Our rehabilitation research group needs a powered walking aid for people whose right knee and ankle are weak. It should sit close to the leg, over ordinary trousers, and add torque at both joints during slow indoor walking and standing up. We will use it in our own trials, on level dry floors with a helper at hand. The wearer carries everything. We need to read joint angles and assisting torque, and to know when each foot is on the ground. Wearer and helper must be able to stop it at once.

It must work with our 280 mm walking sandals, which put the ankle axis 105 mm above the floor and the ball of the foot 110 mm ahead of it. We build five a year. Our workshop has mills, lathes, sheet-metal tools, printers and a sewing bench, and can call on the usual outside firms for casting, moulding, gears, heat treatment and finishing.

| Need | Target or limit |
|---|---|
| Torque, each joint | 15 N m rated, 25 N m peak |
| Speed | knee 240°/s, ankle 200°/s |
| Knee travel | straight to at least 80° bent, never past straight |
| Ankle travel | at least 15° toes up, 25° toes down |
| Hip | unpowered; free at least 15° back, 110° forward |
| Travel limits for stiff joints | at least 15° narrower at either end |
| Wearer | 50 to 80 kg; waist 800 to 1,000 mm |
| Leg lengths | hip to knee 380 to 410 mm; knee to ankle 380 to 420 mm |
| Ends of travel | bear 800 N on the ball of the foot without yielding |
| Rigid parts beside each driven joint | at most 60 mm thick |
| Mass | 6.5 kg in all; 2 kg on the leg without its shoe |
| Supply | 22.2 V, 240 W of drive; 30 minutes at a mean 120 W |

---

Two loads govern. The drives give 25 N m at most. The wearer can do worse: 800 N on the ball of the foot, 110 mm ahead of the ankle, is 88 N m. I won't size the gears for that. The hard stops must take it directly, and a slip clutch must keep it out of the teeth.

**Where the motors go**

A 120 W motor with gearhead and encoder weighs about 620 g. Two on the leg would use 1.24 kg of a 2 kg allowance, so motors, battery and electronics go in a backpack. That leaves the question of how to bring the torque down.

Sheathed pull wires are the obvious way. On a pulley of 30 mm radius, 25 N m is 830 N of tension, with two wires per joint. With 180° of bend and a friction of 0.1 they lose about 27%, and the loss changes with every step. A rotating flexible shaft carries much less if the last reduction sits at the joint. With 20:1 and an efficiency of 0.72 there, the shaft sees 25 / (20 × 0.72) = 1.74 N m at its lower end and 1.74 / 0.9 = 1.93 at the motor, and a 6 mm wound core is rated at 2.5. Its twist, read between the motor's encoder and the joint's angle sensor, also gives the torque.

Putting all the reduction at the joint would spin the core at 8,000 rpm inside its casing. I take 10:1 at the motor, so the shaft turns at 800 rpm and the joint at 40 rpm, which is 240°/s. Rated torque is 0.14 × 10 × 0.85 × 0.9 × 20 × 0.72 = 15.4 N m. The drivers' 10.6 A limit sets the 25 N m peak. An 18 V winding keeps the speed up as the battery empties.

**A gearbox that lies flat on the leg**

A planetary set on the joint's axis wants its input along that axis. The shaft would then arrive sideways, and its 100 mm bend would stick out beside each joint. A worm lies along the limb, 38 mm behind the axis, and the shaft enters from above. The box is 170 long, 90 wide and 28 thick, and one body serves both joints.

The worm has two starts of module 1.5 on a 16 mm pitch diameter. It is case-hardened 16MnCr5, and runs on a throated 40-tooth phosphor bronze wheel. Throating gives line contact; I estimate 350 MPa at 25 N m. A throated wheel can't pass its worm sideways, so the wheel goes in first and the worm is screwed through it from below.

The wheel's bore is a 15° cone on the 42CrMo4 hub, pressed on by one disc spring. Cone and pressure plate both rub, so the slip torque is friction × force × (24/sin 15° + 24.5 mm), or 0.117 m × 0.1 × 3,300 N = 39 N m. Friction varies, so the ring nut is set on a torque wrench to slip at 35 N m in the weaker direction, well above the drive's 25.

**Stops that carry a person**

An 8 mm pin stands in the body on a 48 mm radius and runs in an arc slot in the output flange. At 88 N m it takes 1.83 kN. It sits 12.5 mm deep in a blind boss, outside the grease chamber. The flanges are 7075, since they hold the slot and the stop screws. An M4 screw at each end of the slot takes up to 20° off the range. With the range narrowed, that screw takes the 1.83 kN: 209 MPa on its 8.78 mm². It stands up to 17 mm out of its thread, and its bending must still be worked out. Five M5 screws clamp flange and lever to the hub, and two 6 mm dowels lead a stop's torque from lever or stirrup into the flange.

The pin hangs outside both bearings, so the nearer one sees about 1.83 × 26 / 18.3 = 2.6 kN against a static rating of 2.9. That is tight, before any of the wearer's weight is added. At the knee the calf band's push on the lever adds to it, and takes it past the rating.

**Frame and foot**

The outer uprights are 5 mm bars, lapped on holes at 10 mm pitch. Those at the thigh are 26 mm wide and of 7075-T6, the shank's is 20 mm wide and of 6061-T6. The thigh sets from 370 to 420 mm and the shank from 370 to 430. At the knee's stop the calf band, 145 mm below, leaves 76 N m in the lever at its outer dowel's hole: 76,000 / 324 mm³ = 234 MPa. That is close to yield for 6061, so the lever is 7075, which yields at about 500. The same push, 88 / 0.145 = 607 N, makes 607 × (0.145 + 0.170) = 191 N m in the thigh bar at its lower lap screw. A 20 mm bar would see 191,000 / 326 mm³ = 586 MPa there, past yield even in 7075. At 26 mm it is 191,000 / 558 mm³ = 342 MPa, without any help from the wraps. With the shank at its shortest the band sits 115 mm below the knee, which makes 218 N m and 391 MPa, still under 500. The lap's lower M5 screw then takes 218 / 0.05 + 765 = 5,100 N, or 360 MPa in shear, so it must be ordered in class 12.9. Lighter inner bars with plain bronze-bushed hinges keep the cuffs from twisting round the leg. At full stretch the inner shank lap has two screws left.

The stirrup is 3 mm sheet under the foot. Its outer arm runs forward as a 21 mm rail beside the sole. Where the rail comes down to its plain height, 51 mm ahead of the ankle, 800 N makes 47 N m, and 47,000 / 220 mm³ is 214 MPa on the rail alone. Ordinary 304 would yield, so it is 420 stainless, bent soft and then hardened and tempered. I estimate a peak near 420 MPa; at 18 mm high the rail would see 36% more and come close to yield.

The hip is a free hinge with 40 mm thrust faces for the leg's sideways moment. It hangs on an aluminium band round the back and right hip; webbing closes the left side. Leather, fabric and webbing hold the leg. Countersunk plates clamp them to the bars, under foam; the shank's wrap is held by hook tape.

**Making ten gearboxes a year**

That number pays for no mould or casting pattern. Bodies and covers are milled from 6061 plate, with corner radii to suit the cutter and pockets from one side. Bars are laser-cut, then drilled in jigs; those of 7075 are milled, since a laser's heat can crack their edges. The pack's shell is sintered nylon, which gives a thin rounded cover without a tool. Motors, drivers, bearings, shafts, battery, switches and sandals are bought.

**Shafts, leads and stopping**

The casings are 560 and 1,030 mm long between their guards. With the bars long and the straight leg raised, I estimate the routes need 530 and 995. The ankle's shaft passes outside the knee and slides through a guide on the shank. The core's squared ends pass the casing's bore, so it draws out for greasing. It is clamped at the motor and floats 3 mm at the worm. Sensor leads follow the casings, and no plug fits another lead's socket.

A latching stop button on the band and a hold-to-run hand button each open both the power relay's coil and the drivers' enable. Film sensors under heel and ball report ground contact, by radio from the left shoe.

**Assembly and service**

Each clutch is set and its gearbox closed on the bench. The pack and waist band are built first, with the shafts' upper ends; then the leg's bars, flanges, stirrup, inner hinges and cuffs. The shafts' lower ends follow, and last the hip pin, the leads and the pack's shell. Angle sensors are set through the gearbox sockets once the joint can reach both stops. Slip torque is rechecked at each greasing.

**Check against the brief**

- Torque: to be tested. 15.4 N m rated is only 3% over the target and rests on estimated efficiencies; the drivers allow 25 peak. Speed: met by calculation, 240°/s at either joint. This suits slow walking, not a brisk gait.
- Travel: met. Knee 0 to 90°, ankle 20° up and 30° down, hip 20° back and 125° forward, and 20° of narrowing.
- Leg lengths: met, 370 to 420 mm at the thigh for 380 to 410, and 370 to 430 at the shank for 380 to 420. Waist: estimated at 740 to 1,070 mm, to be tested on people.
- 800 N at the stops, the weight of an 80 kg wearer: missed at the straight knee, to be tested at the ankle. At the ankle, with the range not narrowed, it holds on paper while the wearer's own leg carries his weight, with a thin margin at the bearing. With that weight on the frame as well, the bearing could pass its rating. At the straight knee it does so even without that weight, though lever and thigh bars hold on paper. A squat onto the bent knee's stop has a longer lever than 110 mm and isn't covered. That load must be worked out and the stops sized for it. For 88 N m alone they need a main bearing of higher static rating. The next size on the hub's 30 mm journal is 9 mm wide, where there is room for 7, and would run into the clutch's cone. Hub, wheel and body must be laid out anew round it, at some cost in mass.
- Thickness: met. The worst is the ankle, 51.8 mm of the 60 allowed, from screw heads to sole plug. The ankle's flexible shaft still bows out at least 166 mm from the leg's middle and can snag. A stretch cover over both shafts must close the gap to the leg, so that nothing hooks in. Whether it leaves the shafts free to slide, their bends no tighter and both stop buttons in reach is to be tried over the full travel.
- Mass: missed. Against the 6.5 kg budget I count about 7.5 kg with both shoes, and the free shafts add about 1 kg. The leg carries about 3.1 kg without its shoe, not 2. Strong stops cost that. I see no cheap cure: will your trials accept at least 8.5 kg, with at least 3.1 on the leg?
- Supply: two 120 W motors at 22.2 V, met. 22.2 × 4.4 = 98 Wh is 49 minutes at 120 W; 30 minutes uses 61% of it, met by calculation.
- Angle reading, ground contact and stopping: provided. The wearer lets go of the hand button, and the helper can strike the one on the band; how soon the joints stand still is to be measured. Torque reading: to be tested, since the twist must be calibrated on each unit.
- Sandals: met, with ankle axis and ball drawn at 105 and 110 mm. The right midsole must be recessed 3 mm for the stirrup and given four threaded inserts, and the outer straps cemented back onto the sole plate.
- Trousers, and wearers of 50 to 80 kg: the fit isn't shown. It is to be tried on people, and the cuffs recut where they bind.

Other points stay open. The shafts' tightest bends are 100 mm in radius, which costs core life and may lower the 2.5 N m rating: the maker must confirm both at that bend, or the shafts must be laid in wider ones. Without power the joints are stiff: there is no brake and no release, so the helper matters. Their drag must be measured, and a release added if a helper can't move them by hand. A stop in mid-step can still end in a fall, so the wearer walks only in a harness on an overhead rail. The instructions make that a condition of use, though it ties the trials to one room. The stay between band and pack yields at about 36 N m, so a fall onto the pack may bend it; the harness must catch the wearer before the pack lands.

**Falls and overloaded stops**

The model that follows doesn't have the stronger main bearing or the cover over the shafts yet. Nobody should walk in it before both are in, the stops and their screws are sized for a squat and the harness is hung; the mass awaits your answer.

design.py (build123d, millimetres) builds the pieces and their assembly, and ends with product, the parts list, where each made piece names the folder of its shop programs. Its other words: bodies: what moves as one, the first standing still; joins: how the copies of a body hold; joints: a tree, each at 0 in the pose drawn; stops: copies that meet at the end of a range; couples: gears, screws, belts and cables; cables: drawn only; order: each copy with the way it comes from, and how far; show: about six seconds of the product at work; stands: false if it is held, hung or bolted down; mounted: what a wall, door or bench holds; bends: pressed aside as the other moves; yearly: how many are made in a year; spec: the ratings, loads, sizes and flows of such a product; drives: what moves each axis; tools: tool points with their payload. Part 1 of 4:

FILE: design.py
"""Close-fitting walking aid for the right knee and ankle: two motors in a backpack turn two flat worm gearboxes through flexible shafts."""
import functools
import math

from build123d import *


# ---- Axes and pose. x: the wearer's right, from the middle of the right leg; y: forward; z: up
THIGH_LENGTH = 400  # hip to knee
SHANK_LENGTH = 400  # knee to ankle; the lapped bars set it from 370 to 430
ANKLE_HEIGHT = 105  # axis over the underside of the shoe
HIP_POSE, KNEE_POSE, ANKLE_POSE = -3, -19, 3
HIP_RANGE, KNEE_RANGE, ANKLE_RANGE = (-20, 125), (-90, 0), (-30, 20)  # between the hard stops, from standing upright

# ---- Threads and holes
PITCH = {2.5: 0.45, 3: 0.5, 4: 0.7, 5: 0.8}
CORE = {2.5: 2.05, 3: 2.5, 4: 3.3, 5: 4.2}
CLEAR = {2.5: 2.9, 3: 3.4, 4: 4.5, 5: 5.5}
SINK = {3: 6.8, 5: 11.3}  # ISO 10642
CLINCH_HOLE = {3: 4.2, 4: 5.4}
RIVET_HOLE = 4.1
TAP_LEAD = 3  # pitches of drilled hole under a blind thread
LEAD_IN = 0.3

# ---- Worm stage, 20:1
MODULE, TEETH, STARTS, PRESSURE_ANGLE = 1.5, 40, 2, 20
WORM_PITCH_R, CENTRES, BACKLASH = 8, 38, 0.15
LEAD_ANGLE = math.degrees(math.asin(STARTS * MODULE / (2 * WORM_PITCH_R)))
LEAD = STARTS * math.pi * MODULE / math.cos(math.radians(LEAD_ANGLE))
WHEEL_PITCH_R = TEETH * MODULE / math.cos(math.radians(LEAD_ANGLE)) / 2
WORM_TIP_R, WORM_ROOT_R = WORM_PITCH_R + MODULE, WORM_PITCH_R - 1.25 * MODULE
AXIAL_FLANK = math.tan(math.radians(PRESSURE_ANGLE))
WORM_ROOT_WIDTH = LEAD / STARTS / 2 - 2.5 * MODULE * AXIAL_FLANK + BACKLASH
WHEEL_WIDTH, WHEEL_R, WHEEL_BEVEL = 9, 32, 1.5
THROAT_R, HOB_R, HOB_CORNER = WORM_PITCH_R - MODULE, WORM_PITCH_R + 1.25 * MODULE, 0.1
THREAD_END, SHOULDER, WORM_SEAT, WORM_TOP = 14, 18, 29, 56  # along the worm, from its middle
JOURNAL, STUB, FLAT_DEPTH = 8.006, 7.98, 0.6  # k5 for 688 bearings; the stub slides into the coupling
WORM_BEARING, MAIN_BEARING, HUB_BEARING = (8, 16, 5), (30, 42, 7), (20, 32, 7)  # 688 and F8-16M; 6806 toward the leg; 6804 in the cover
SPACER = 1

# ---- Gearbox. X forward, Y up the limb, Z outward from the face toward the leg
BODY, COVER, MID = 25, 3, 12
BOX_R, BOX_TOP = 39, 131
BOX_REAR, BOX_FRONT, BOX_FOOT = -51, 13, -32  # where the rear, front and lower edges lie
CHAMBER_R, CHAMBER_FLOOR, FLOOR, BOSS_R, RIB, POCKET_R = 32.5, 6.5, 2, 19, 11, 5.5
DRY_END, DRY_WALL, BAR_PAD, BAR_PAD_END = 124, 2.5, 11, 73  # pocket for the wiring, over the upright's screws
WORM_BORE, LIP_BORE, INNER_SEAT, OUTER_SEAT, HUB_PLAY = 20, 38, 1.2, 19.5, 0.15  # the hub's bearings slide into H7 seats
SCREW_R, SCREW_EDGE, REAR_EDGE, RIM_ANGLES = 35.75, 3.5, 3, (50, -30, -110)
REAR_SCREWS = [(BOX_REAR + REAR_EDGE, y) for y in (9, 28, 101, 115, 125)]
WALL_SCREWS = [(-25, y) for y in (58, 75)]  # in the wall between coupling and wiring, since the coupling leaves no room at the rear edge
FRONT_SCREWS = [(BOX_FRONT - SCREW_EDGE, y) for y in (80, 125)]
RIM_SCREWS = [(SCREW_R * math.cos(math.radians(a)), SCREW_R * math.sin(math.radians(a))) for a in RIM_ANGLES]
COVER_SCREWS = REAR_SCREWS + WALL_SCREWS + FRONT_SCREWS + RIM_SCREWS
COVER_DOWELS = [(-24, 30), (1, 127)]
BAR_SCREWS = [(0, y) for y in (80, 97, 114)]
CAP_SCREWS = [(x, y) for x in (-10, 10) for y in (-9, 9)]
CAP_SIZE, CAP_FLANGE, SHIM = (26, 24), 3.5, 0.3
SOCKET_X, SOLE_PLUG = -18, (-16, 116)
STOP_R, STOP_ANGLE, STOP_D, STOP_PIN, STOP_BOSS = 48, 110, 8, 18, (8, 17)  # the pin stands in a blind hole, in a boss of this radius and height
SUMP, CHAMBER_WALL = (24.5, 2.5), 3  # inner radius and floor of the groove for grease under the wheel; the wall between the cover's screws
CASING_THREAD = 16  # M16 x 1

# ---- Hub and slip clutch, along Z
HUB_END, HUB_TOP, HUB_BORE, HUB_SHOULDER, HUB_SEAT, HUB_FLATS = -2.5, 26, 8, 33, 22, 20.3
MAIN_JOURNAL, HUB_JOURNAL, HUB_THREADS, HUB_DOWEL = 30.007, 20.007, 10, 6.5  # k5 for the 6806 and the 6804
CONE_R, CONE_ANGLE, CONE_FOOT, CONE_TOP = 24.6, 15, 8.5, 12.7
CLUTCH_TRAVEL = 1  # of the pressure plate before it meets the hub: 0.27 of the cone's radius, for tolerance and wear
PLATE, PLATE_D, PLATE_AT, RIM_R = 1, 50.4, CONE_TOP + CLUTCH_TRAVEL, 25.5
SPRING, SPRING_HEIGHT = (25.4, 50, 2), 2.75  # DIN 2093 B50, 3.4 high when free; its height as set
RING_NUT, NUT_SPIGOT, HUB_THREAD_END = 1.5, 1.5, 14.3  # the thread goes on far enough for the nut to follow the whole travel
NUT_AT = PLATE_AT + PLATE + SPRING_HEIGHT
MAGNET, HOLDER, MAGNET_TOP, MAGNET_WINDOW = (6, 2.5), (14, 4.5), 25.5, 16

# ---- Output flanges and their stops
# The stops lie past the clutch and take the wearer's weight: 800 N on the ball of the foot is 88 N m, 1.8 kN on the pin and 120 MPa in its hole
FLANGE, FLANGE_GAP, FLANGE_HUB, FLANGE_R, STOP_DEPTH, STOP_PLAY = 6.5, 0.5, 26, 57, 5.5, 0.2
FLANGE_RELIEF, FLANGE_WEB, LEVER_HEAD = (22, 39), 2, 17  # radii of the relief between hub and slot, and what is left under it
FLANGE_CIRCLE, DOWEL_R, DOWEL, DOWEL_LENGTH, DOWEL_HOLE = 21, 9, 6, 14, 6.03  # five M5, and a dowel in the sixth place
KNEE_DOWEL, ANKLE_DOWEL = 90, 30  # where the dowel stands: each flange fits one way only
FLANGE_DOWEL, FLANGE_DOWEL_LENGTH = (0, -20), 10  # a second dowel, with which the first leads a stop's torque from lever or stirrup into the flange
STOP_SCREW, STOP_SETTING = 25, 20  # a screw at each end of the slot takes up to so many degrees off the range

# ---- Angle sensor on the cover
SENSOR_BOARD, SENSOR_MID, PCB = (16, 96), 23, 1.6
SENSOR_SCREWS = [(0, y) for y in (-21, 22, 66)]
SENSOR_PLUGS, SENSOR_WINDOW, LID, LID_WALL = (44, 55), (14, 25, 48.5), 3, 2  # the window's width, length and middle

# ---- Flexible shaft and its ends
CORE_D, CASING_D, SHAFT_D = 6, 11, 18
SQUARE, SQUARE_LENGTH, ENGAGED = 5, 22, 15
COUPLING_D, COUPLING_NECK, COUPLING, COUPLING_BORE, COUPLING_ON = 16, 13, 30, 14, 12
SET_SCREWS, CORE_SCREW = (3.5, 9), 23
NIPPLE_IN, NIPPLE_COLLAR, NIPPLE_OUT, NIPPLE_BORE = 10, 6, 18, 9.5
NUT_D, NUT_LENGTH, NUT_LIP = 19, 15, 2.5
FERRULE_D, FERRULE, FERRULE_COLLAR, CASING_OUT = 12.5, 18, 3.5, 20

# ---- Uprights
BAR, BAR_WIDTH, THIGH_WIDTH, BAR_BEND, ADJUST = 5, 20, 26, 20, 10  # wider at the thigh: 191 N m at the lower lap screw when the knee's stop carries 88
INNER_BAR, INNER_LEVER, INNER_WIDTH, INNER_BEND = 4, 3, 16, 16
KNEE_BOX_X, ANKLE_BOX_X = 94, 62
LEVER_X = KNEE_BOX_X - FLANGE_GAP - FLANGE - BAR  # leg-side faces of the outer bars
SHANK_BAR_X, UPPER_BAR_X = LEVER_X - BAR, KNEE_BOX_X - 2 * BAR
WASHER = 1  # flange of a hinge bush
HIP_BAR_X = UPPER_BAR_X - WASHER - BAR
THIGH_BAR, THIGH_LAP, UPPER_BAR_END = (66, 228), (170, 220), 110
THIGH_HOLES = range(150, 251, ADJUST)
LEVER_END, SHANK_BAR_TOP, SHANK_LAP = -128, -60, (-70, -90, -110)
SHANK_JOGGLE = (-184, -260)
INNER_THIGH_X, INNER_THIGH_TOP, INNER_KNEE_JOGGLE, INNER_LEVER_END = -71, 90, (-20, -50), -117
INNER_SHANK_X, INNER_ANKLE_X, INNER_JOGGLE = -61, -42, (-220, -296)
HINGE_HEAD, HINGE_D, HINGE_PILOT, BUSH_D, END_PLAY = 10, 10, 6, 12, 0.3
HIP_HEAD, HIP_STOP_R, HIP_STOP_ANGLE, HIP_STOP_D, HIP_STOP_PLAY = 33, 25, 90, 6, 0.3
HIP_THRUST, HIP_D, HIP_PILOT, HIP_BUSH_D, HIP_PLAY = 40, 16, 8, 19, 0.15  # the hip's wide thrust faces take the leg's sideways moment
HIP_PIN_HEAD, HIP_PIN_FLATS, HIP_PIN_WASHER, PIN_WASHER = 2.5, 36, (5.3, 15, 1.2), (4.3, 9, 0.8)
FORK_CHEEK, FORK_STEP, FORK_TOP, FORK_SCREWS = 2, 18, 38, (24, 33)
GUIDE_Z, GUIDE_AT, GUIDE_BORE, GUIDE, GUIDE_ARM, GUIDE_SCREWS = -166, (90, -36), 24, 10, 8, (-5, 5)

# ---- Belt, wraps and calf band
BELT_Z, BELT_WIDTH, BELT, BELT_INNER, BELT_DEPTH, BELT_R = 125, 28, 2, -82, 77, 55
BELT_FOLDS, FOLD_R = (-21, -11), 3
LOOP_WIRE, LOOP_BEND, LOOP_HEIGHT = 4, 6, 40
CUFF_PLATE, CUFF_SCREWS, LINING = (18, 26, 2.5), (-7, 7), 6  # countersunk plates hold the cuffs, under a foam lining
WRAP, SEAM = 2.5, 0.6
THIGH_WRAP = dict(inner=INNER_THIGH_X + 2 * WRAP, outer=(58, 69), z=(0, 93), depth=58, radius=50)
SHANK_WRAP = dict(inner=INNER_SHANK_X + 2 * WRAP, outer=(72, 51), z=(-120, -10), depth=55, radius=48)
THIGH_CROSS = [(-80, 43), (80, -9), (80, 45), (-80, 97)]  # one strap of each cross, seen from behind
SHANK_CROSS = [(-80, -62), (-19, -62), (80, -128), (80, -66), (-80, -4)]
THIGH_MIDDLE, SHANK_MIDDLE = -3, 2
KNEE_PADS, KNEE_PAD = (34, 81), (28, 26, 18)
WRAP_Z, STRAP_PAD = 72, ((-80, -56), (56, 89))  # the thigh strap's plate; its pad, from and to along x and z
CALF_Z, CALF_WIDTH, CALF_DEPTH, CALF_R, WEBBING = -145, 28, 65, 46, 1.5
CALF_PAD, CALF_PAD_Z, CALF_MIDDLE = LINING, (-178, CALF_Z + CALF_WIDTH / 2), 8
THIGH_TAB, SHANK_TAB, CALF_TAB = ((-44, 52), (30, 60)), ((-40, 54), (-80, -50)), (-24, 74)  # closures in front: from and to along x and z
TONGUE, TONGUE_WIDTH, TONGUE_FOOT, TONGUE_KINK, TONGUE_END = 2, 40, 52, -195, (-48, -360)

# ---- Foot, from the ankle axis
FOOTBED, OUTSOLE, BALL_Y, ROCKER_R = -72, 11, 110, 300
SOLE = [(5, -72), (34, -60), (46, -31), (46, 10), (44, 60), (41, 110), (31, 160), (10, 195), (-20, 208), (-50, 192), (-66, 150), (-67, 110),
        (-51, 60), (-37, 10), (-36, -31), (-24, -60)]
COLLAR, UPPER_ROWS = (5, -4, 34, 57), [(0, 0), (14, 0), (28, 0.09), (39, 0.36), (51, 0.72), (64, 1)]  # height, and the share of the way to the collar
HEEL_X, HEEL_STOP = 5, (-55, 46, 21)  # inner face, width, height
HEEL_EYE, HEEL_EYE_Z = (36, 18), 39
STIRRUP, STIRRUP_BEND, STIRRUP_HEAD, KEY_HOLE = 3, 6, 16, 5
OUTER_ROOT, INNER_ROOT, ROOT_FILLET, STIRRUP_WINDOW = (-20, 100), (-10, 10), 14, (6, -45, 26)  # the arms' edges at the sole; the window's place and size
RAIL, RAIL_FROM, RAIL_BLEND, RAIL_NOSE = 21, 26, 30, 8  # the outer arm runs on beside the sole, up to the ball: height, start and radii
STIRRUP_OUT, STIRRUP_IN = ANKLE_BOX_X - FLANGE_GAP - FLANGE, INNER_ANKLE_X - INNER_BAR - WASHER - STIRRUP
SOLE_PLATE, SOLE_WINDOW = [(-18, -46), (28, -46), (31, 94), (10, 120), (-16, 120), (-20, 42)], (20, 12, 36)  # the window's place and size
SOLE_SCREWS = [(HEEL_X - 14, -18), (HEEL_X + 14, -18), (-10, 90), (10, 108)]  # clear of the sensors and of the plate's loaded middle
SOLE_CELLS, CELL_TAIL, FILM, INSOLE = [(HEEL_X, -33, 56), (-4, 106, -48)], 70, 0.4, 4  # place and heading of the tail
LEFT_FOOT, LEFT_TOE_OUT = (-230, 230), 26

# ---- Waist and backpack
MIDLINE, WAIST_Z, WAIST_WIDTH, WAIST_BACK, WAIST_FRONT, WAIST_R = -95, 90, 38, -118, 114, 80
BAND, BAND_LEFT, BAND_FRONT, BAND_RIVETS, HIP_PAD = 4, -70, 66, (-10, 10), 8  # the band goes round the back and the right hip only
STAY, STAY_WIDTH = 5, 44
STRAP_PLATE, RIVET_EDGE, STRAP_END = (14, 36, 2), 8, 12  # a plate clamps each riveted end of webbing; how far band and webbing go on past the rivets
WEBBING_FOLD, STRAP_FOLD, FOLD_LAY, SEWN, TAIL = 2.8, 4.5, 25, 32, 70  # radii round the bars, and lengths of a sewn end and of a tail to pull
BUCKLE, BUCKLE_BARS, LOCK_BARS, LOCK_Z = (46, 10), (-25, 38), (0, 16), 300
STOP_BOX, STOP_BOX_Y, STOP_BOX_SCREWS = (30, 45, 32), 29, (-10, 10)
GAUGE, GAUGE_X, GAUGE_LAMPS = (28, 30, 12), 109, 5
PACK_Z, PACK_WIDTH, PACK_HEIGHT, PACK_DEPTH, SHELL, SHELL_R = 230, 270, 252, 72, 2, 26
CHASSIS, CHASSIS_BEND, TABS, TAB_SIZE = 2, 2.5, (36, 196), (24, 18)
BACK_PAD, BACK_PAD_Z = (244, 156, 8), 143
WINDOWS = [(-66, 96, 86, 54), (-96, 184, 40, 56), (-32, 184, 40, 56), *[(x, 144, 10, 136) for x in range(57, 118, 15)],
           *[(x, 29, 10, 34) for x in range(-111, -80, 15)]]  # for lightness: x, z, width, height
STAY_SCREWS = [(x, z) for x in (-14, 14) for z in (16, 34)]
STRAP_X, STRAP_WIDTH, STRAP, STRAP_RIVET_Z, SHOULDER_Z = 72, 38, 3, 239, 590
MOTOR_X, MOTOR_Y, BRACKET_Z = (108, 66), -23, 3
BRACKET, BRACKET_FOOT, BRACKET_TOP, BRACKET_SPINE = (35, 40, 68), 12, 5, 6
BRACKET_SCREWS = [(x, z) for x in (-10, 10) for z in (22, 52)]
BRACKET_WINDOW = (37, 25, 20)  # for lightness, between the screws: z, width, height
GEARHEAD, MOTOR, ENCODER, MOTOR_PILOT, MOTOR_SHAFT = (36, 42), (35, 72), (30, 14), 22, 20
MOTOR_SCREWS = [(14 * math.sqrt(0.5) * x, 14 * math.sqrt(0.5) * y) for x in (-1, 1) for y in (-1, 1)]  # four M3 on a 28 circle
DRIVER, DRIVERS_AT, DRIVER_SCREWS = (44, 72, 16), [(23, 82), (23, 164)], [(0, -32), (0, 32)]
BATTERY, BATTERY_AT, HOOP, HOOP_WIDTH, HOOP_FOOT, BATTERY_PAD = (112, 70, 38), (-64, 184), 1.5, 24, 14, 3
BATTERY_STOP, BATTERY_PLUGS = (8, 50, 10), {"power": ((44, -12), (16, 20, 8)), "charge": ((26, -16), (13, 12, 8))}  # place and size
HOOP_SCREWS = [(0, s * (BATTERY[1] / 2 + 10)) for s in (-1, 1)]
BOARD, BOARD_AT, BOARD_GAP = (110, 80), (-66, 92), 6
BOARD_SCREWS = [(x, y) for x in (-50, 50) for y in (-35, 35)]
PLUGS = {"supply": (-35, -33), "stop": (-16.75, -33), "relay": (-4, -33), "hand": (7.25, -33), "knee sensor": (21, -33), "ankle sensor": (35, -33), "charge": (-39, 33),
         "battery": (-23, 33), "radio": (-8, 33), "knee encoder": (6, 33), "ankle encoder": (26, 33), "knee driver": (48, -12), "ankle driver": (48, 12)}
RELAY_AT, RELAY_SCREW, RADIO_AT = (-44, 24), (-20, 0), (22, 218)
PANEL = {"gland": (3, -55, 12.2), "charge": (-74, -48, 8.2), "fuse": (-52, -48, 12.7), "switch": (-22, -48, 12.2),
         "hand": (32, -54, 12.2), "knee": (98, -52, 8.2), "ankle": (64, -52, 8.2)}  # x, y and hole
LEADS = {"knee": (8, 5, 0.8), "ankle": (8, 8, 0.6), "sole": (8, 4, 1), "hand": (12, 4, 1)}  # thread, poles and pin: no plug fits another lead's socket
HOLSTER_Y, GRIP_D, GRIP_X, HOLSTER, HOLSTER_THREAD = -26, 22, 22, 12, 8


# ---------------------------------------------------------------- Shared features
UP = (Align.CENTER, Align.CENTER, Align.MIN)
SIDE, BACK = Plane.YZ.location, Plane.XZ.location


def chamfered(profile):
    """The corners of a profile; one with a third number is chamfered by that much."""
    corners = []
    for before, (r, z, *size), after in zip(profile[-1:] + profile[:-1], profile, profile[1:] + profile[:1]):
        here = Vector(r, z)
        corners += [tuple(here + (Vector(*end[:2]) - here).normalized() * size[0])[:2] for end in (before, after)] if size else [(r, z)]
    return corners


def polygon(corners, plane=Plane.XY, radius=0):
    with BuildSketch(plane) as sketch:
        with BuildLine():
            Polyline(*corners, close=True)
        make_face()
        if radius:
            fillet(sketch.vertices(), radius)
    return sketch.sketch


def half_section(profile):
    return polygon(chamfered(profile), Plane.XZ)


def strip(corners, radii, thickness, plane=Plane.XY):
    """The section of a bent strip, from the corners of its middle line and the radii of that line."""
    points, sides = [Vector(*c) for c in corners], []
    ways = [(b - a).normalized() for a, b in zip(points, points[1:])]
    left = [Vector(-w.Y, w.X) for w in ways]
    for off in (thickness / 2, -thickness / 2):
        first = here = points[0] + left[0] * off
        edges = []
        for k, radius in enumerate(radii):
            turn = math.atan2(ways[k].cross(ways[k + 1]).Z, ways[k].dot(ways[k + 1]))
            reach = radius * abs(math.tan(turn / 2))
            start, end = points[k + 1] - ways[k] * reach + left[k] * off, points[k + 1] + ways[k + 1] * reach + left[k + 1] * off
            edges += [Edge.make_line(here, start)] if (start - here).length > 1e-6 else []
            edges.append(Edge.make_tangent_arc(start, ways[k], end))
            here = end
        last = points[-1] + left[-1] * off
        sides.append((edges + [Edge.make_line(here, last)], first, last))
    (one, a0, a1), (other, b0, b1) = sides
    return plane * Face(Wire([*one, Edge.make_line(a1, b1), *other, Edge.make_line(b0, a0)]))


def tapped(d, depth):
    """A blind thread at the current locations."""
    Hole(d / 2, depth)
    Hole(CORE[d] / 2, depth + TAP_LEAD * PITCH[d])


def reamed(d, depth):
    """A blind dowel hole with a lead-in at the current locations."""
    CounterSinkHole(d / 2, d / 2 + LEAD_IN, depth, 90)
    Hole(d / 2 - 0.1, depth + 1)


def flats(across, z0, z1):
    """Two flats, square to X."""
    with Locations((across / 2 + 5, 0, z0), (-across / 2 - 5, 0, z0)):
        Box(10, 50, z1 - z0, align=UP, mode=Mode.SUBTRACT)


def polar(radius, angle):
    return radius * math.cos(math.radians(angle)), radius * math.sin(math.radians(angle))


def stop_slot(radius, pin, play, start, end):
    """An arc slot whose ends a stop pin meets at these two angles."""
    spare = math.degrees(play / radius)
    with BuildSketch() as sketch:
        SlotArc(Edge.make_circle(radius, start_angle=start + spare, end_angle=end - spare), pin + 2 * play)
    return sketch.sketch


def flange_screws(dowel_at):
    return [polar(FLANGE_CIRCLE / 2, dowel_at + 60 * k) for k in range(1, 6)]


def flange_holes(dowel_at, depth=None, second=DOWEL_HOLE):
    """Holes for the hub's screws and both dowels, round the current location; second: the size of the outer dowel's hole."""
    for places, d in ((flange_screws(dowel_at), 5.3), ([polar(DOWEL_R, dowel_at)], DOWEL_HOLE), ([FLANGE_DOWEL], second)):
        with Locations(*places):
            Hole(d / 2, depth)


# ---------------------------------------------------------------- Worm gearbox, the same at knee and ankle
def box_outline():
    with BuildSketch() as outline:
        Circle(BOX_R)
        with Locations((BOX_REAR, BOX_FOOT)):
            Rectangle(BOX_FRONT - BOX_REAR, BOX_TOP - BOX_FOOT, align=(Align.MIN, Align.MIN))
        fillet(outline.vertices().filter_by_position(Axis.Y, BOX_R / 2, BOX_R), 25)
        fillet(outline.vertices().filter_by_position(Axis.X, -BOX_R, -1).group_by(Axis.Y)[0], POCKET_R)
        fillet(outline.vertices().group_by(Axis.Y)[-1], 3)
    return outline.sketch


def grease_recesses():
    with BuildSketch() as recesses:
        Circle(CHAMBER_R)
        Circle(BOSS_R, mode=Mode.SUBTRACT)
        Rectangle(RIB, 2 * BOX_R, mode=Mode.SUBTRACT)
        fillet(recesses.vertices().filter_by_position(Axis.X, -RIB, RIB), POCKET_R)
    return recesses.sketch


def wheel_chamber():
    """Widened between the cover's screws, in front of the wheel and under it."""
    with BuildSketch() as chamber:
        Circle(BOX_R - CHAMBER_WALL)
        add(polygon([(0, 0), *[polar(2 * BOX_R, angle) for angle in RIM_ANGLES]]), mode=Mode.INTERSECT)
        with Locations(*RIM_SCREWS):
            Circle(SCREW_R - CHAMBER_R + 0.2, mode=Mode.SUBTRACT)
        Circle(CHAMBER_R)
        offset(amount=-POCKET_R)
        offset(amount=POCKET_R)
    return chamber.sketch


def sump():
    with BuildSketch() as groove:
        add(wheel_chamber())
        Circle(SUMP[0], mode=Mode.SUBTRACT)
    return groove.sketch


def coupling_pocket():
    with BuildSketch() as pocket:
        with Locations((-CENTRES, 64)):
            RectangleRounded(COUPLING_D + 3, 60, POCKET_R)
        with Locations((-CENTRES, 98)):
            SlotOverall(38, 2 * POCKET_R, rotation=90)
    return pocket.sketch


STOP_AT, DRY_FLOORS = polar(STOP_R, STOP_ANGLE), (STOP_BOSS[1], BAR_PAD, FLOOR)


def dry_pocket(floor):
    """Room for the wiring, down to one of its floors; the lower ones leave the stop pin's boss, and a pad for the upright's screws."""
    rear, front = -CENTRES + 12, BOX_FRONT - DRY_WALL
    with BuildSketch() as pocket:
        with Locations((rear, CHAMBER_R + 3)):
            Rectangle(front - rear, DRY_END - CHAMBER_R - 3, align=(Align.MIN, Align.MIN))
        with Locations(*WALL_SCREWS, *FRONT_SCREWS):
            Circle(SCREW_EDGE, mode=Mode.SUBTRACT)
        if floor < STOP_BOSS[1]:
            with Locations(STOP_AT):
                Circle(STOP_BOSS[0], mode=Mode.SUBTRACT)
        if floor < BAR_PAD:
            with Locations((-RIB / 2, BAR_PAD_END)):
                Rectangle(BOX_R, BOX_TOP, align=(Align.MIN, Align.MIN), mode=Mode.SUBTRACT)
        offset(amount=-POCKET_R)
        offset(amount=POCKET_R)
    return pocket.sketch


WORM_AXIS = Location(Plane((-CENTRES, 0, MID), x_dir=(1, 0, 0), z_dir=(0, 1, 0)))
WORM_BORE_END, DRILL_CONE = SHOULDER - 2, math.tan(math.radians(31))
WORM_CHAMBER = [(0, BOX_FOOT), (WORM_BORE / 2 + 0.5, BOX_FOOT), (WORM_BORE / 2, BOX_FOOT + 0.5), (WORM_BORE / 2, WORM_BORE_END), (WORM_BORE / 2 - 0.25, WORM_BORE_END),
                (WORM_BEARING[1] / 2, WORM_BORE_END + 1.75 * DRILL_CONE), (WORM_BEARING[1] / 2, WORM_SEAT), (6.5, WORM_SEAT), (6.5, WORM_SEAT + 9), (0, WORM_SEAT + 9)]
MAIN_SEAT = [(0, 0), (LIP_BORE / 2, 0), (LIP_BORE / 2, INNER_SEAT), (MAIN_BEARING[1] / 2, INNER_SEAT), (MAIN_BEARING[1] / 2, CHAMBER_FLOOR - LEAD_IN),
             (MAIN_BEARING[1] / 2 + LEAD_IN, CHAMBER_FLOOR), (0, CHAMBER_FLOOR)]


def make_gearbox_body():
    with BuildPart() as chamber:
        revolve(half_section(WORM_CHAMBER), Axis.Z)
    with BuildPart() as body:
        extrude(box_outline(), BODY)
        for pocket, floor in ((wheel_chamber(), CHAMBER_FLOOR), (sump(), SUMP[1]), (coupling_pocket(), FLOOR), *[(dry_pocket(floor), floor) for floor in DRY_FLOORS]):
            extrude(Pos(0, 0, floor) * pocket, BODY, dir=(0, 0, 1), mode=Mode.SUBTRACT)
        revolve(half_section(MAIN_SEAT), Axis.Z, mode=Mode.SUBTRACT)
        add(WORM_AXIS * chamber.part, mode=Mode.SUBTRACT)
        with Locations(WORM_AXIS * Pos(0, 0, BOX_FOOT) * Rot(180, 0, 0)), Locations(*CAP_SCREWS):
            tapped(3, 7.5)
        with Locations(WORM_AXIS * Pos(0, 0, BOX_TOP)):
            Hole(CASING_THREAD / 2, NIPPLE_IN + 1.5)
            Hole((CASING_THREAD - 1) / 2, NIPPLE_IN + 3)
            Hole(5, 22)
            with Locations((CENTRES + SOCKET_X, 0)):
                Hole(4, 10)  # M8 x 1 for the sensor socket
        with Locations((0, 0, BODY)):
            with Locations(*COVER_SCREWS):
                tapped(3, 6)
            with Locations(*COVER_DOWELS):
                reamed(3, 5)
        with Locations(*BAR_SCREWS):
            Hole(2.5, BAR_PAD + 1)
        with Locations(Pos(*STOP_AT) * Rot(180, 0, 0)):
            reamed(STOP_D, STOP_PIN - STOP_DEPTH)
    return body.part


COVER_SEAT, RING_RELIEF = HUB_BEARING[2] + HUB_PLAY, (29, 7.5)  # depths from the boss
COVER_BORE = [(0, OUTER_SEAT), (HUB_BEARING[1] / 2 + LEAD_IN, OUTER_SEAT), (HUB_BEARING[1] / 2, OUTER_SEAT + LEAD_IN), (HUB_BEARING[1] / 2, OUTER_SEAT + COVER_SEAT),
              (RING_RELIEF[0] / 2, OUTER_SEAT + COVER_SEAT), (RING_RELIEF[0] / 2, OUTER_SEAT + RING_RELIEF[1]), (MAGNET_WINDOW / 2, OUTER_SEAT + RING_RELIEF[1]),
              (MAGNET_WINDOW / 2, BODY + COVER), (0, BODY + COVER)]


def sensor_window():
    with BuildSketch() as window:
        with Locations((0, SENSOR_WINDOW[2])):
            RectangleRounded(*SENSOR_WINDOW[:2], 3.5)
    return window.sketch


def cover_relief():
    with BuildSketch() as relief:
        with Locations((-26, 69)):
            RectangleRounded(33, 66, POCKET_R)
        SlotArc(Edge.make_line(*WALL_SCREWS), 2 * SCREW_EDGE, mode=Mode.SUBTRACT)
        add(grease_recesses())
    return relief.sketch


def make_knee_cover():
    with BuildPart() as cover:
        extrude(Pos(0, 0, BODY) * box_outline(), COVER, dir=(0, 0, 1))
        extrude(Pos(0, 0, BODY) * cover_relief(), COVER / 2, dir=(0, 0, 1), mode=Mode.SUBTRACT)
        with Locations((0, 0, OUTER_SEAT)):
            Cylinder(BOSS_R, BODY - OUTER_SEAT, align=UP)
        revolve(half_section(COVER_BORE), Axis.Z, mode=Mode.SUBTRACT)
        extrude(sensor_window(), BODY + COVER, mode=Mode.SUBTRACT)
        for places, d in ((COVER_SCREWS, CLEAR[3]), (COVER_DOWELS, 3.03), (SENSOR_SCREWS, 2.5)):
            with Locations(*places):
                Hole(d / 2)
    return cover.part


def make_ankle_cover():
    plain = make_knee_cover()
    with BuildPart() as cover:
        add(plain)
        with Locations(SOLE_PLUG):
            Hole(4)  # M8 x 1 for the socket of the sole sensors
    return cover.part


WORM_PROFILE = [(0, -WORM_SEAT), (JOURNAL / 2, -WORM_SEAT, 0.5), (JOURNAL / 2, -SHOULDER), (6, -SHOULDER), (6, -THREAD_END), (WORM_TIP_R, -THREAD_END, 1.5), (WORM_TIP_R, THREAD_END, 1.5),
                (6, THREAD_END), (6, SHOULDER), (JOURNAL / 2, SHOULDER), (JOURNAL / 2, WORM_SEAT + 1), (STUB / 2, WORM_SEAT + 1), (STUB / 2, WORM_TOP, 0.5), (0, WORM_TOP)]


def make_worm():
    """Two starts, right-handed. A tooth faces +X at its middle."""
    # Its hardened flanks are lapped and polished, where a gear maker would grind them
    root, wide = WORM_ROOT_WIDTH / 2, WORM_ROOT_WIDTH / 2 + (WORM_TIP_R + 0.3 - WORM_ROOT_R) * AXIAL_FLANK
    with BuildPart() as turn:
        section = polygon([(WORM_ROOT_R, -root), (WORM_TIP_R + 0.3, -wide), (WORM_TIP_R + 0.3, wide), (WORM_ROOT_R, root)], Plane.XZ)
        sweep(section, Edge.make_helix(LEAD, LEAD, WORM_PITCH_R), is_frenet=True)
    with BuildPart() as worm:
        revolve(half_section(WORM_PROFILE), Axis.Z)
        for k in range(-2, 2):
            for start in range(STARTS):
                add(Pos(0, 0, k * LEAD) * Rot(0, 0, 90 + 360 / STARTS * start) * turn.part, mode=Mode.SUBTRACT)
        with Locations((0, -STUB / 2 + FLAT_DEPTH - 1, WORM_TOP - COUPLING_ON)):
            Box(STUB, 2, COUPLING_ON, align=UP, mode=Mode.SUBTRACT)
    return worm.part


def cone(z):
    """The radius of the clutch's cone at a height in the gearbox."""
    return CONE_R - (z - CONE_FOOT) * math.tan(math.radians(CONE_ANGLE))


WHEEL_PROFILE = [(cone(MID - WHEEL_WIDTH / 2), -WHEEL_WIDTH / 2, LEAD_IN), (WHEEL_R, -WHEEL_WIDTH / 2, WHEEL_BEVEL), (WHEEL_R, WHEEL_WIDTH / 2, WHEEL_BEVEL),
                 (RIM_R, WHEEL_WIDTH / 2, LEAD_IN), (RIM_R, PLATE_AT - MID), (cone(PLATE_AT), PLATE_AT - MID)]


def throat_root(z):
    return CENTRES - math.sqrt(HOB_R ** 2 - z ** 2)


def wheel_gap(z):
    """A tooth gap's section at a height: what a hob of the worm's form sweeps as it rolls on the wheel's pitch circle."""
    rise, half, flanks = LEAD / (2 * math.pi), LEAD / STARTS / 4 + BACKLASH / 2, []
    low, high = throat_root(z) + HOB_CORNER, WHEEL_R + 0.2
    for hand in (1, -1):
        points = []
        for k in range(5):
            x = low + (high - low) * k / 4
            r = math.hypot(CENTRES - x, z)
            y = hand * (half + (WORM_PITCH_R - r) * AXIAL_FLANK) + rise * math.asin(z / r)
            slope = hand * AXIAL_FLANK * (CENTRES - x) / r + rise * z / r ** 2
            cuts = (WHEEL_PITCH_R - x) / slope  # where this point of the hob stands when its normal meets the pitch point
            if k == 0:
                points.append(Vector(throat_root(z), 0, z).rotate(Axis.Z, math.degrees((y - hand * HOB_CORNER) / WHEEL_PITCH_R)))
            points.append(Vector(x, cuts, z).rotate(Axis.Z, math.degrees((y - cuts) / WHEEL_PITCH_R)))
        flanks.append(points)
    (root, *one), (other_root, *other) = flanks
    return Face(Wire([Edge.make_spline(one), Edge.make_line(one[-1], other[-1]), Edge.make_spline(other), *Wire.make_polygon([other[0], other_root, root, one[0]], close=False).edges()]))


def make_worm_wheel():
    """Throated, so that it meets the worm along lines: about 350 MPa at 25 N m. Its bore is the clutch's outer cone. A gap faces -X at its middle."""
    with BuildPart() as gap:
        loft([wheel_gap((WHEEL_WIDTH / 2 + 0.2) * k / 3) for k in range(-3, 4)])
    with BuildPart() as wheel:
        revolve(half_section(WHEEL_PROFILE), Axis.Z)
        Torus(CENTRES, THROAT_R, mode=Mode.SUBTRACT)
        with PolarLocations(0, TEETH):
            add(gap.part, mode=Mode.SUBTRACT)
    return wheel.part


MAIN_TOP = INNER_SEAT + MAIN_BEARING[2]
HUB_PROFILE = [(HUB_BORE / 2, HUB_END), (MAIN_JOURNAL / 2, HUB_END, 0.5), (MAIN_JOURNAL / 2, MAIN_TOP), (HUB_SHOULDER / 2, MAIN_TOP), (HUB_SHOULDER / 2, CONE_FOOT), (CONE_R, CONE_FOOT),
               (cone(CONE_TOP), CONE_TOP, 0.2), (HUB_SEAT / 2, CONE_TOP), (HUB_SEAT / 2, OUTER_SEAT, LEAD_IN), (HUB_JOURNAL / 2, OUTER_SEAT), (HUB_JOURNAL / 2, HUB_TOP, 0.5),
               (HUB_BORE / 2, HUB_TOP)]


def make_hub():
    """Of quenched and tempered bar, with the clutch's inner cone. M22 x 0.75 for the ring nut; four flats drive the pressure plate."""
    with BuildPart() as hub:
        revolve(half_section(HUB_PROFILE), Axis.Z)
        with PolarLocations(0, 2, angular_range=180):
            flats(HUB_FLATS, CONE_TOP, OUTER_SEAT)
        with Locations((0, 0, HUB_TOP)):
            Hole(HOLDER[0] / 2, HUB_TOP - MAGNET_TOP + HOLDER[1])
        with Locations(Pos(0, 0, HUB_END) * Rot(180, 0, 0)):
            with Locations(*flange_screws(0)):
                tapped(5, HUB_THREADS)
            with Locations((DOWEL_R, 0)):
                reamed(DOWEL, HUB_DOWEL)
    return hub.part


HOLDER_PROFILE = [(0, 0), (HOLDER[0] / 2 - 0.04, 0, LEAD_IN), (HOLDER[0] / 2 - 0.04, HOLDER[1]), (MAGNET[0] / 2 + 0.05, HOLDER[1]), (MAGNET[0] / 2 + 0.05, HOLDER[1] - MAGNET[1]),
                  (0, HOLDER[1] - MAGNET[1])]


def make_magnet_holder():
    """Keeps the hub's steel out of the magnet's field. The magnet may lie any way round: the sensor's zero is set once the joint is built."""
    with BuildPart() as holder:
        revolve(half_section(HOLDER_PROFILE), Axis.Z)
    return holder.part


def make_pressure_plate():
    """The spring's rim bears on it straight over the wheel's shoulder."""
    with BuildPart() as plate:
        with BuildSketch():
            Circle(HUB_SEAT / 2 + 0.15)
            Rectangle(HUB_FLATS + 0.3, HUB_FLATS + 0.3, mode=Mode.INTERSECT)
        hole = extrude(amount=PLATE, mode=Mode.PRIVATE)
        Cylinder(PLATE_D / 2, PLATE, align=UP)
        add(hole, mode=Mode.SUBTRACT)
    return plate.part


RING_NUT_D, RING_NUT_FLATS, SPIGOT_R = 32, 30, SPRING[0] / 2 - 0.1
RING_NUT_PROFILE = [(HUB_SEAT / 2, -NUT_SPIGOT), (SPIGOT_R, -NUT_SPIGOT, LEAD_IN), (SPIGOT_R, 0), (RING_NUT_D / 2, 0, 0.2), (RING_NUT_D / 2, RING_NUT, 0.2), (HUB_SEAT / 2, RING_NUT)]


def make_ring_nut():
    """Its spigot centres the disc spring. The greased clutch is run in, and then set on a torque wrench to slip at 35 N m in its weaker direction."""
    with BuildPart() as nut:
        revolve(half_section(RING_NUT_PROFILE), Axis.Z)
        flats(RING_NUT_FLATS, 0, RING_NUT)
    return nut.part


CAP_SPIGOT, CAP_SEAT = -SHOULDER - BOX_FOOT + SHIM, -WORM_SEAT - BOX_FOOT + SHIM
CAP_PROFILE = [(0, -CAP_FLANGE), (17.25, -CAP_FLANGE), (17.25, 0), (WORM_BORE / 2 - 0.01, 0), (WORM_BORE / 2 - 0.01, CAP_SPIGOT, 0.5), (WORM_BEARING[1] / 2, CAP_SPIGOT, 0.5),
               (WORM_BEARING[1] / 2, CAP_SEAT), (6.5, CAP_SEAT), (6.5, CAP_SEAT - 2), (0, CAP_SEAT - 2)]


def cap_outline():
    with BuildSketch() as outline:
        RectangleRounded(*CAP_SIZE, 2)
    return outline.sketch


def make_end_cap():
    with BuildPart() as cap:
        revolve(half_section(CAP_PROFILE), Axis.Z)
        extrude(cap_outline(), CAP_SPIGOT, both=True, mode=Mode.INTERSECT)
        with Locations(*CAP_SCREWS):
            Hole(1.6)
    return cap.part


def make_shim():
    with BuildPart() as shim:
        extrude(cap_outline(), SHIM)
        Hole(WORM_BORE / 2 + 0.15)
        with Locations(*CAP_SCREWS):
            Hole(1.6)
    return shim.part


def make_spacer_ring():
    """Leads the worm's thrust into the radial bearing's outer ring."""
    with BuildPart() as ring:
        Cylinder(WORM_BEARING[1] / 2 - 0.15, SPACER, align=UP)
        Hole(6.5)
    return ring.part


FLANGE_FACE, SCREW_LEAN = -FLANGE_GAP - FLANGE, 90 - STOP_SETTING / 2
PILOT_PROFILE = [(0, HUB_END), (MAIN_BEARING[0] / 2 + 0.025, HUB_END), (MAIN_BEARING[0] / 2 + 0.025, -FLANGE_GAP - LEAD_IN), (MAIN_BEARING[0] / 2 + 0.025 + LEAD_IN, -FLANGE_GAP), (0, -FLANGE_GAP)]


def slot_ends(limits, pin_at=STOP_ANGLE):
    """Where the stop pin stands in the flange at the two ends of a joint's range."""
    return pin_at - limits[1], pin_at - limits[0]


def stop_screws(limits):
    """Z points out of the flange, along the chord that the pin runs on; the origin is the pin's middle at the end of the range."""
    return [Location(Plane((*polar(STOP_R, end), -FLANGE_GAP - FLANGE / 2), x_dir=(0, 0, 1), z_dir=(*polar(1, end + hand * SCREW_LEAN), 0))) for end, hand in zip(slot_ends(limits), (-1, 1))]


def flange_outline(limits):
    """A fan, whose end faces are square to the stop screws."""
    first, last = slot_ends(limits)[0] - SCREW_LEAN, slot_ends(limits)[1] + SCREW_LEAN
    corner = math.degrees(math.acos(FLANGE_HUB / FLANGE_R))
    with BuildSketch() as outline:
        with BuildLine():
            rim = CenterArc((0, 0), FLANGE_R, first + corner, last - first - 2 * corner)
            hub = CenterArc((0, 0), FLANGE_HUB, last, 360 + first - last)
            Line(rim @ 1, hub @ 0)
            Line(hub @ 1, rim @ 0)
        make_face()
    return outline.sketch


def flange_relief(limits):
    with BuildSketch() as relief:
        start, end = slot_ends(limits)
        SlotArc(Edge.make_circle(sum(FLANGE_RELIEF) / 2, start_angle=start - STOP_SETTING / 2, end_angle=end + STOP_SETTING / 2), FLANGE_RELIEF[1] - FLANGE_RELIEF[0])
    return relief.sketch


def output_flange(limits, dowel_at):
    outline, slot, relief = flange_outline(limits), stop_slot(STOP_R, STOP_D, STOP_PLAY, *slot_ends(limits)), flange_relief(limits)
    with BuildPart() as flange:
        extrude(Pos(0, 0, -FLANGE_GAP) * outline, FLANGE, dir=(0, 0, -1))
        revolve(half_section(PILOT_PROFILE), Axis.Z, mode=Mode.SUBTRACT)
        extrude(slot, FLANGE_GAP + STOP_DEPTH, dir=(0, 0, -1), mode=Mode.SUBTRACT)
        extrude(relief, FLANGE_GAP + FLANGE - FLANGE_WEB, dir=(0, 0, -1), mode=Mode.SUBTRACT)
        flange_holes(dowel_at, second=DOWEL)
        with Locations(*stop_screws(limits)):
            Cylinder(2, STOP_SCREW, align=UP, mode=Mode.SUBTRACT)
    return flange.part


def make_knee_flange():
    """Its slot ends with the leg straight."""
    return output_flange(KNEE_RANGE, KNEE_DOWEL)


def make_ankle_flange():
    return output_flange(ANKLE_RANGE, ANKLE_DOWEL)


def sensor_outline(margin):
    with BuildSketch() as outline:
        with Locations((0, SENSOR_MID)):
            RectangleRounded(SENSOR_BOARD[0] + 2 * margin, SENSOR_BOARD[1] + 2 * margin, 3.5 + margin)
    return outline.sketch


def make_sensor_board():
    with BuildPart() as board:
        extrude(sensor_outline(0), PCB)
        with Locations(*SENSOR_SCREWS):
            Hole(1.35)
    return board.part


def make_sensor_lid():
    with BuildPart() as lid:
        extrude(sensor_outline(LID_WALL), LID)
        chamfer(lid.edges().group_by(Axis.Z)[-1], 0.5)
        extrude(sensor_outline(0.3), PCB, mode=Mode.SUBTRACT)
        with Locations(*SENSOR_SCREWS):
            Hole(CLEAR[2.5] / 2)
    return lid.part


# ---------------------------------------------------------------- Ends of the flexible shafts, the same at motor and gearbox
COUPLING_PROFILE = [(4, 0, LEAD_IN), (COUPLING_D / 2, 0, 0.5), (COUPLING_D / 2, COUPLING_BORE, 0.5), (COUPLING_NECK / 2, COUPLING_BORE), (COUPLING_NECK / 2, COUPLING, 0.5),
                    (2.6, COUPLING, 1), (2.6, COUPLING_BORE), (4, COUPLING_BORE)]


def make_coupling():
    with BuildPart() as coupling:
        revolve(half_section(COUPLING_PROFILE), Axis.Z)
        Box(SQUARE + 0.05, SQUARE + 0.05, COUPLING, align=UP, mode=Mode.SUBTRACT)
        with Locations(*[Pos(0, -COUPLING_D / 2, z) * Rot(90, 0, 0) for z in (*SET_SCREWS, CORE_SCREW)]):
            Hole(2, COUPLING_D / 2)
    return coupling.part


NIPPLE_NECK, NIPPLE_FLATS = CASING_THREAD / 2 - 0.8, 17
NIPPLE_PROFILE = [(NIPPLE_BORE / 2, -NIPPLE_IN, LEAD_IN), (CASING_THREAD / 2, -NIPPLE_IN, 0.7), (CASING_THREAD / 2, -2), (NIPPLE_NECK, -2), (NIPPLE_NECK, 0), (NUT_D / 2, 0, LEAD_IN),
                  (NUT_D / 2, NIPPLE_COLLAR, LEAD_IN), (NIPPLE_NECK, NIPPLE_COLLAR), (NIPPLE_NECK, NIPPLE_COLLAR + 2), (CASING_THREAD / 2, NIPPLE_COLLAR + 2),
                  (CASING_THREAD / 2, NIPPLE_OUT, 0.7), (NIPPLE_BORE / 2, NIPPLE_OUT, LEAD_IN)]


def make_nipple():
    with BuildPart() as nipple:
        revolve(half_section(NIPPLE_PROFILE), Axis.Z)
        flats(NIPPLE_FLATS, 0, NIPPLE_COLLAR)
    return nipple.part


NUT_THREAD = NUT_LENGTH - NUT_LIP - 1.5
UNION_PROFILE = [(CASING_THREAD / 2, 0), (NUT_D / 2, 0, LEAD_IN), (NUT_D / 2, NUT_LENGTH, 1), (FERRULE_D / 2 + 0.15, NUT_LENGTH, LEAD_IN), (FERRULE_D / 2 + 0.15, NUT_LENGTH - NUT_LIP),
                 (7.5, NUT_LENGTH - NUT_LIP), (7.5, NUT_THREAD), (CASING_THREAD / 2, NUT_THREAD)]


def make_union_nut():
    """Knurled, and tightened by hand."""
    with BuildPart() as nut:
        revolve(half_section(UNION_PROFILE), Axis.Z)
    return nut.part


FERRULE_PROFILE = [(3.4, -4, LEAD_IN), (NIPPLE_BORE / 2 - 0.05, -4, LEAD_IN), (NIPPLE_BORE / 2 - 0.05, 0), (7.35, 0), (7.35, FERRULE_COLLAR), (FERRULE_D / 2, FERRULE_COLLAR),
                   (FERRULE_D / 2, FERRULE, 0.2), (CASING_D / 2, FERRULE, 0.2), (CASING_D / 2, 4), (3.4, 4)]


def make_ferrule():
    with BuildPart() as ferrule:
        revolve(half_section(FERRULE_PROFILE), Axis.Z)
    return ferrule.part


# ---------------------------------------------------------------- Uprights. X forward, Y up from the knee, Z outward
def bar_outline(width, low, high, head=None):
    """A bar with rounded corners, and with a round head (where, radius) if it ends at a joint."""
    with BuildSketch() as outline:
        with Locations((0, (low + high) / 2)):
            RectangleRounded(width, high - low, 3)
        if head:
            with Locations((0, head[0])):
                Circle(head[1])
            fillet([v for v in outline.vertices() if abs(abs(v.X) - width / 2) < 0.01 and abs(v.Y - head[0]) < head[1]], 10)
    return outline.sketch


def joggle(faces, kinks, thickness, radius):
    """The section of a bar that steps from one plane to another; faces: where its middle lies above and below the two kinks."""
    corners = [(500, faces[0]), (kinks[0], faces[0]), (kinks[1], faces[1]), (-500, faces[1])]
    return strip(corners, [radius + thickness / 2] * 2, thickness, Plane.YZ)


def along(heights):
    return Locations(*[(0, y) for y in heights])


BELT_SCREWS, WRAP_SCREWS, CALF_SCREWS = ([middle + z for z in CUFF_SCREWS] for middle in (BELT_Z, WRAP_Z, CALF_Z))


def make_thigh_bar():
    with BuildPart() as bar:
        extrude(bar_outline(THIGH_WIDTH, *THIGH_BAR), BAR)
        with along(THIGH_LAP):
            Hole(CLEAR[5] / 2)
        with Locations(Rot(0, 180, 0)), Locations(*BAR_SCREWS):
            CounterSinkHole(CLEAR[5] / 2, SINK[5] / 2, counter_sink_angle=90)
    return bar.part


def make_upper_bar():
    with BuildPart() as bar:
        extrude(bar_outline(THIGH_WIDTH, UPPER_BAR_END, THIGH_LENGTH, (THIGH_LENGTH, HIP_HEAD)), BAR)
        slot = stop_slot(HIP_STOP_R, HIP_STOP_D, HIP_STOP_PLAY, *slot_ends(HIP_RANGE, HIP_STOP_ANGLE))
        extrude(Pos(0, THIGH_LENGTH) * slot, BAR, mode=Mode.SUBTRACT)
        for heights, d in ((THIGH_HOLES, 5), (BELT_SCREWS, 3), ([THIGH_LENGTH], HIP_BUSH_D)):
            with along(heights):
                Hole(d / 2)
    return bar.part

def make_hip_bar():
    """From the hip axis up to the pelvic band."""
    with BuildPart() as bar:
        extrude(bar_outline(BAR_WIDTH, 0, WAIST_Z + WAIST_WIDTH / 2, (0, HIP_THRUST / 2)), BAR)
        for heights, d in (([0], HIP_PILOT), ([HIP_STOP_R], HIP_STOP_D), ([WAIST_Z + z for z in BAND_RIVETS], RIVET_HOLE)):
            with along(heights):
                Hole(d / 2)
    return bar.part


LEVER_HOLES, SHANK_HOLES = range(SHANK_BAR_TOP, LEVER_END, -ADJUST), range(SHANK_BAR_TOP - ADJUST, LEVER_END - ADJUST, -ADJUST)
INNER_LEVER_HOLES = range(SHANK_BAR_TOP, INNER_LEVER_END, -ADJUST)


def make_knee_lever():
    with BuildPart() as lever:
        extrude(bar_outline(BAR_WIDTH, LEVER_END, 0, (0, LEVER_HEAD)), BAR)
        with along(LEVER_HOLES):
            Hole(2.6)
        flange_holes(KNEE_DOWEL)
    return lever.part


def make_shank_bar():
    with BuildPart() as bar:
        extrude(joggle((SHANK_BAR_X + BAR / 2, ANKLE_BOX_X - BAR / 2), SHANK_JOGGLE, BAR, BAR_BEND), BAR_WIDTH, both=True)
        extrude(bar_outline(BAR_WIDTH, THIGH_BAR[0] - SHANK_LENGTH, SHANK_BAR_TOP), KNEE_BOX_X, mode=Mode.INTERSECT)
        for places, d in (([(0, y) for y in SHANK_HOLES], 5), ([(0, y) for y in CALF_SCREWS], 3), ([(x, GUIDE_Z) for x in GUIDE_SCREWS], 3)):
            with Locations(*places):
                Hole(d / 2, KNEE_BOX_X)
        with Locations(Pos(0, -SHANK_LENGTH, ANKLE_BOX_X - BAR) * Rot(0, 180, 0)), Locations(*BAR_SCREWS):
            CounterSinkHole(CLEAR[5] / 2, SINK[5] / 2, BAR + 1, 90)
    return bar.part


def make_inner_thigh_bar():
    with BuildPart() as bar:
        extrude(bar_outline(INNER_WIDTH, 0, INNER_THIGH_TOP, (0, HINGE_HEAD)), INNER_LEVER)
        for heights, d in (([0], HINGE_PILOT), (WRAP_SCREWS, 3)):
            with along(heights):
                Hole(d / 2)
    return bar.part


INNER_KNEE_X = INNER_THIGH_X - INNER_LEVER - WASHER  # leg-side face of the inner lever at the knee


def make_inner_lever():
    with BuildPart() as lever:
        extrude(joggle((INNER_KNEE_X - INNER_LEVER / 2, INNER_SHANK_X - INNER_BAR - INNER_LEVER / 2), INNER_KNEE_JOGGLE, INNER_LEVER, 12), BAR_WIDTH, both=True)
        extrude(bar_outline(INNER_WIDTH, INNER_LEVER_END, 0, (0, HINGE_HEAD)), -KNEE_BOX_X, mode=Mode.INTERSECT)
        for heights, d in (([0], BUSH_D), (INNER_LEVER_HOLES, 4.3)):
            with along(heights):
                Hole(d / 2, KNEE_BOX_X)
    return lever.part


def make_inner_shank_bar():
    with BuildPart() as bar:
        extrude(joggle((INNER_SHANK_X - INNER_BAR / 2, INNER_ANKLE_X - INNER_BAR / 2), INNER_JOGGLE, INNER_BAR, INNER_BEND), BAR_WIDTH, both=True)
        extrude(bar_outline(INNER_WIDTH, -SHANK_LENGTH, SHANK_BAR_TOP, (-SHANK_LENGTH, HINGE_HEAD)), -KNEE_BOX_X, mode=Mode.INTERSECT)
        for heights, d in ((SHANK_HOLES, 4), (CALF_SCREWS, 3), ([y - SHANK_LENGTH for y in FORK_SCREWS], CLEAR[4]), ([-SHANK_LENGTH], HINGE_PILOT)):
            with along(heights):
                Hole(d / 2, KNEE_BOX_X)
    return bar.part


FORK = WASHER + STIRRUP + END_PLAY + FORK_CHEEK


def fork_outline():
    return bar_outline(INNER_WIDTH, 0, FORK_TOP, (0, HINGE_HEAD))


def make_ankle_fork():
    """With the inner bar, it holds the stirrup's inner arm from both sides."""
    with BuildPart() as fork:
        extrude(fork_outline(), FORK)
        with Locations((0, FORK_STEP - 20, FORK_CHEEK)):
            Box(40, 40, FORK, align=UP, mode=Mode.SUBTRACT)
        Hole(HINGE_D / 2)
        with along(FORK_SCREWS):
            Hole(2)
    return fork.part


PIN_HEAD, PIN_FLATS = (16, 2), 14


def pin_profile(thread_d, pilot, bar, d, length, head):
    """A tapped shoulder pin. Its pilot ends just short of the fixed bar's far face, where a screw on a washer draws the shoulder tight."""
    return [(thread_d / 2, LEAD_IN - bar), (pilot / 2 - 0.01, LEAD_IN - bar, LEAD_IN), (pilot / 2 - 0.01, 0), (d / 2 - 0.03, 0, 0.2), (d / 2 - 0.03, length), (head[0] / 2, length),
            (head[0] / 2, length + head[1], 0.5), (thread_d / 2, length + head[1])]


KNEE_PIN = pin_profile(4, HINGE_PILOT, INNER_LEVER, HINGE_D, WASHER + INNER_LEVER + END_PLAY, PIN_HEAD)
ANKLE_PIN = pin_profile(4, HINGE_PILOT, INNER_BAR, HINGE_D, FORK, PIN_HEAD)
HIP_PIN = pin_profile(5, HIP_PILOT, BAR, HIP_D, 2 * WASHER + BAR + HIP_PLAY, (HIP_THRUST, HIP_PIN_HEAD))


def shoulder_pin(profile, across_flats):
    with BuildPart() as pin:
        revolve(half_section(profile), Axis.Z)
        flats(across_flats, 0, profile[-1][1])
    return pin.part


def make_knee_pin():
    return shoulder_pin(KNEE_PIN, PIN_FLATS)


def make_hinge_pin():
    return shoulder_pin(ANKLE_PIN, PIN_FLATS)


def make_hip_pin():
    return shoulder_pin(HIP_PIN, HIP_PIN_FLATS)


def bush_profile(bore, seat, flange, length):
    return [(bore / 2, 0, 0.2), (flange / 2, 0), (flange / 2, WASHER), (seat / 2 + 0.015, WASHER), (seat / 2 + 0.015, WASHER + length, LEAD_IN), (bore / 2, WASHER + length, 0.2)]


HINGE_BUSH, HIP_BUSH = bush_profile(HINGE_D, BUSH_D, PIN_HEAD[0], INNER_LEVER), bush_profile(HIP_D, HIP_BUSH_D, HIP_THRUST, BAR)


def make_hinge_bush():
    with BuildPart() as bush:
        revolve(half_section(HINGE_BUSH), Axis.Z)
    return bush.part


def make_hip_bush():
    with BuildPart() as bush:
        revolve(half_section(HIP_BUSH), Axis.Z)
    return bush.part


def make_hip_washer():
    with BuildPart() as washer:
        Cylinder(HIP_THRUST / 2, WASHER, align=UP)
        Hole(HIP_D / 2 + 0.1)
    return washer.part


def guide_outline():
    face = SHANK_BAR_X + BAR
    with BuildSketch() as outline:
        with Locations((face, BAR_WIDTH / 2)):
            Rectangle(GUIDE_ARM, BAR_WIDTH / 2 + CENTRES - 8, align=(Align.MIN, Align.MAX))
        with Locations(GUIDE_AT):
            Circle(GUIDE_BORE / 2 + 2.5)
        fillet(outline.vertices().filter_by_position(Axis.Y, -CENTRES, -BAR_WIDTH / 2), 3.5)
    return outline.sketch


def make_shaft_guide():
    """The ankle's shaft and its lead slide through it as the knee bends."""
    with BuildPart() as guide:
        extrude(guide_outline(), GUIDE / 2, both=True)
        with Locations(GUIDE_AT):
            Hole(GUIDE_BORE / 2)
        with Locations(*[Pos(SHANK_BAR_X + BAR, y) * Rot(0, 90, 0) for y in GUIDE_SCREWS]):
            Hole(CLEAR[3] / 2, GUIDE_ARM + 1)
    return guide.part
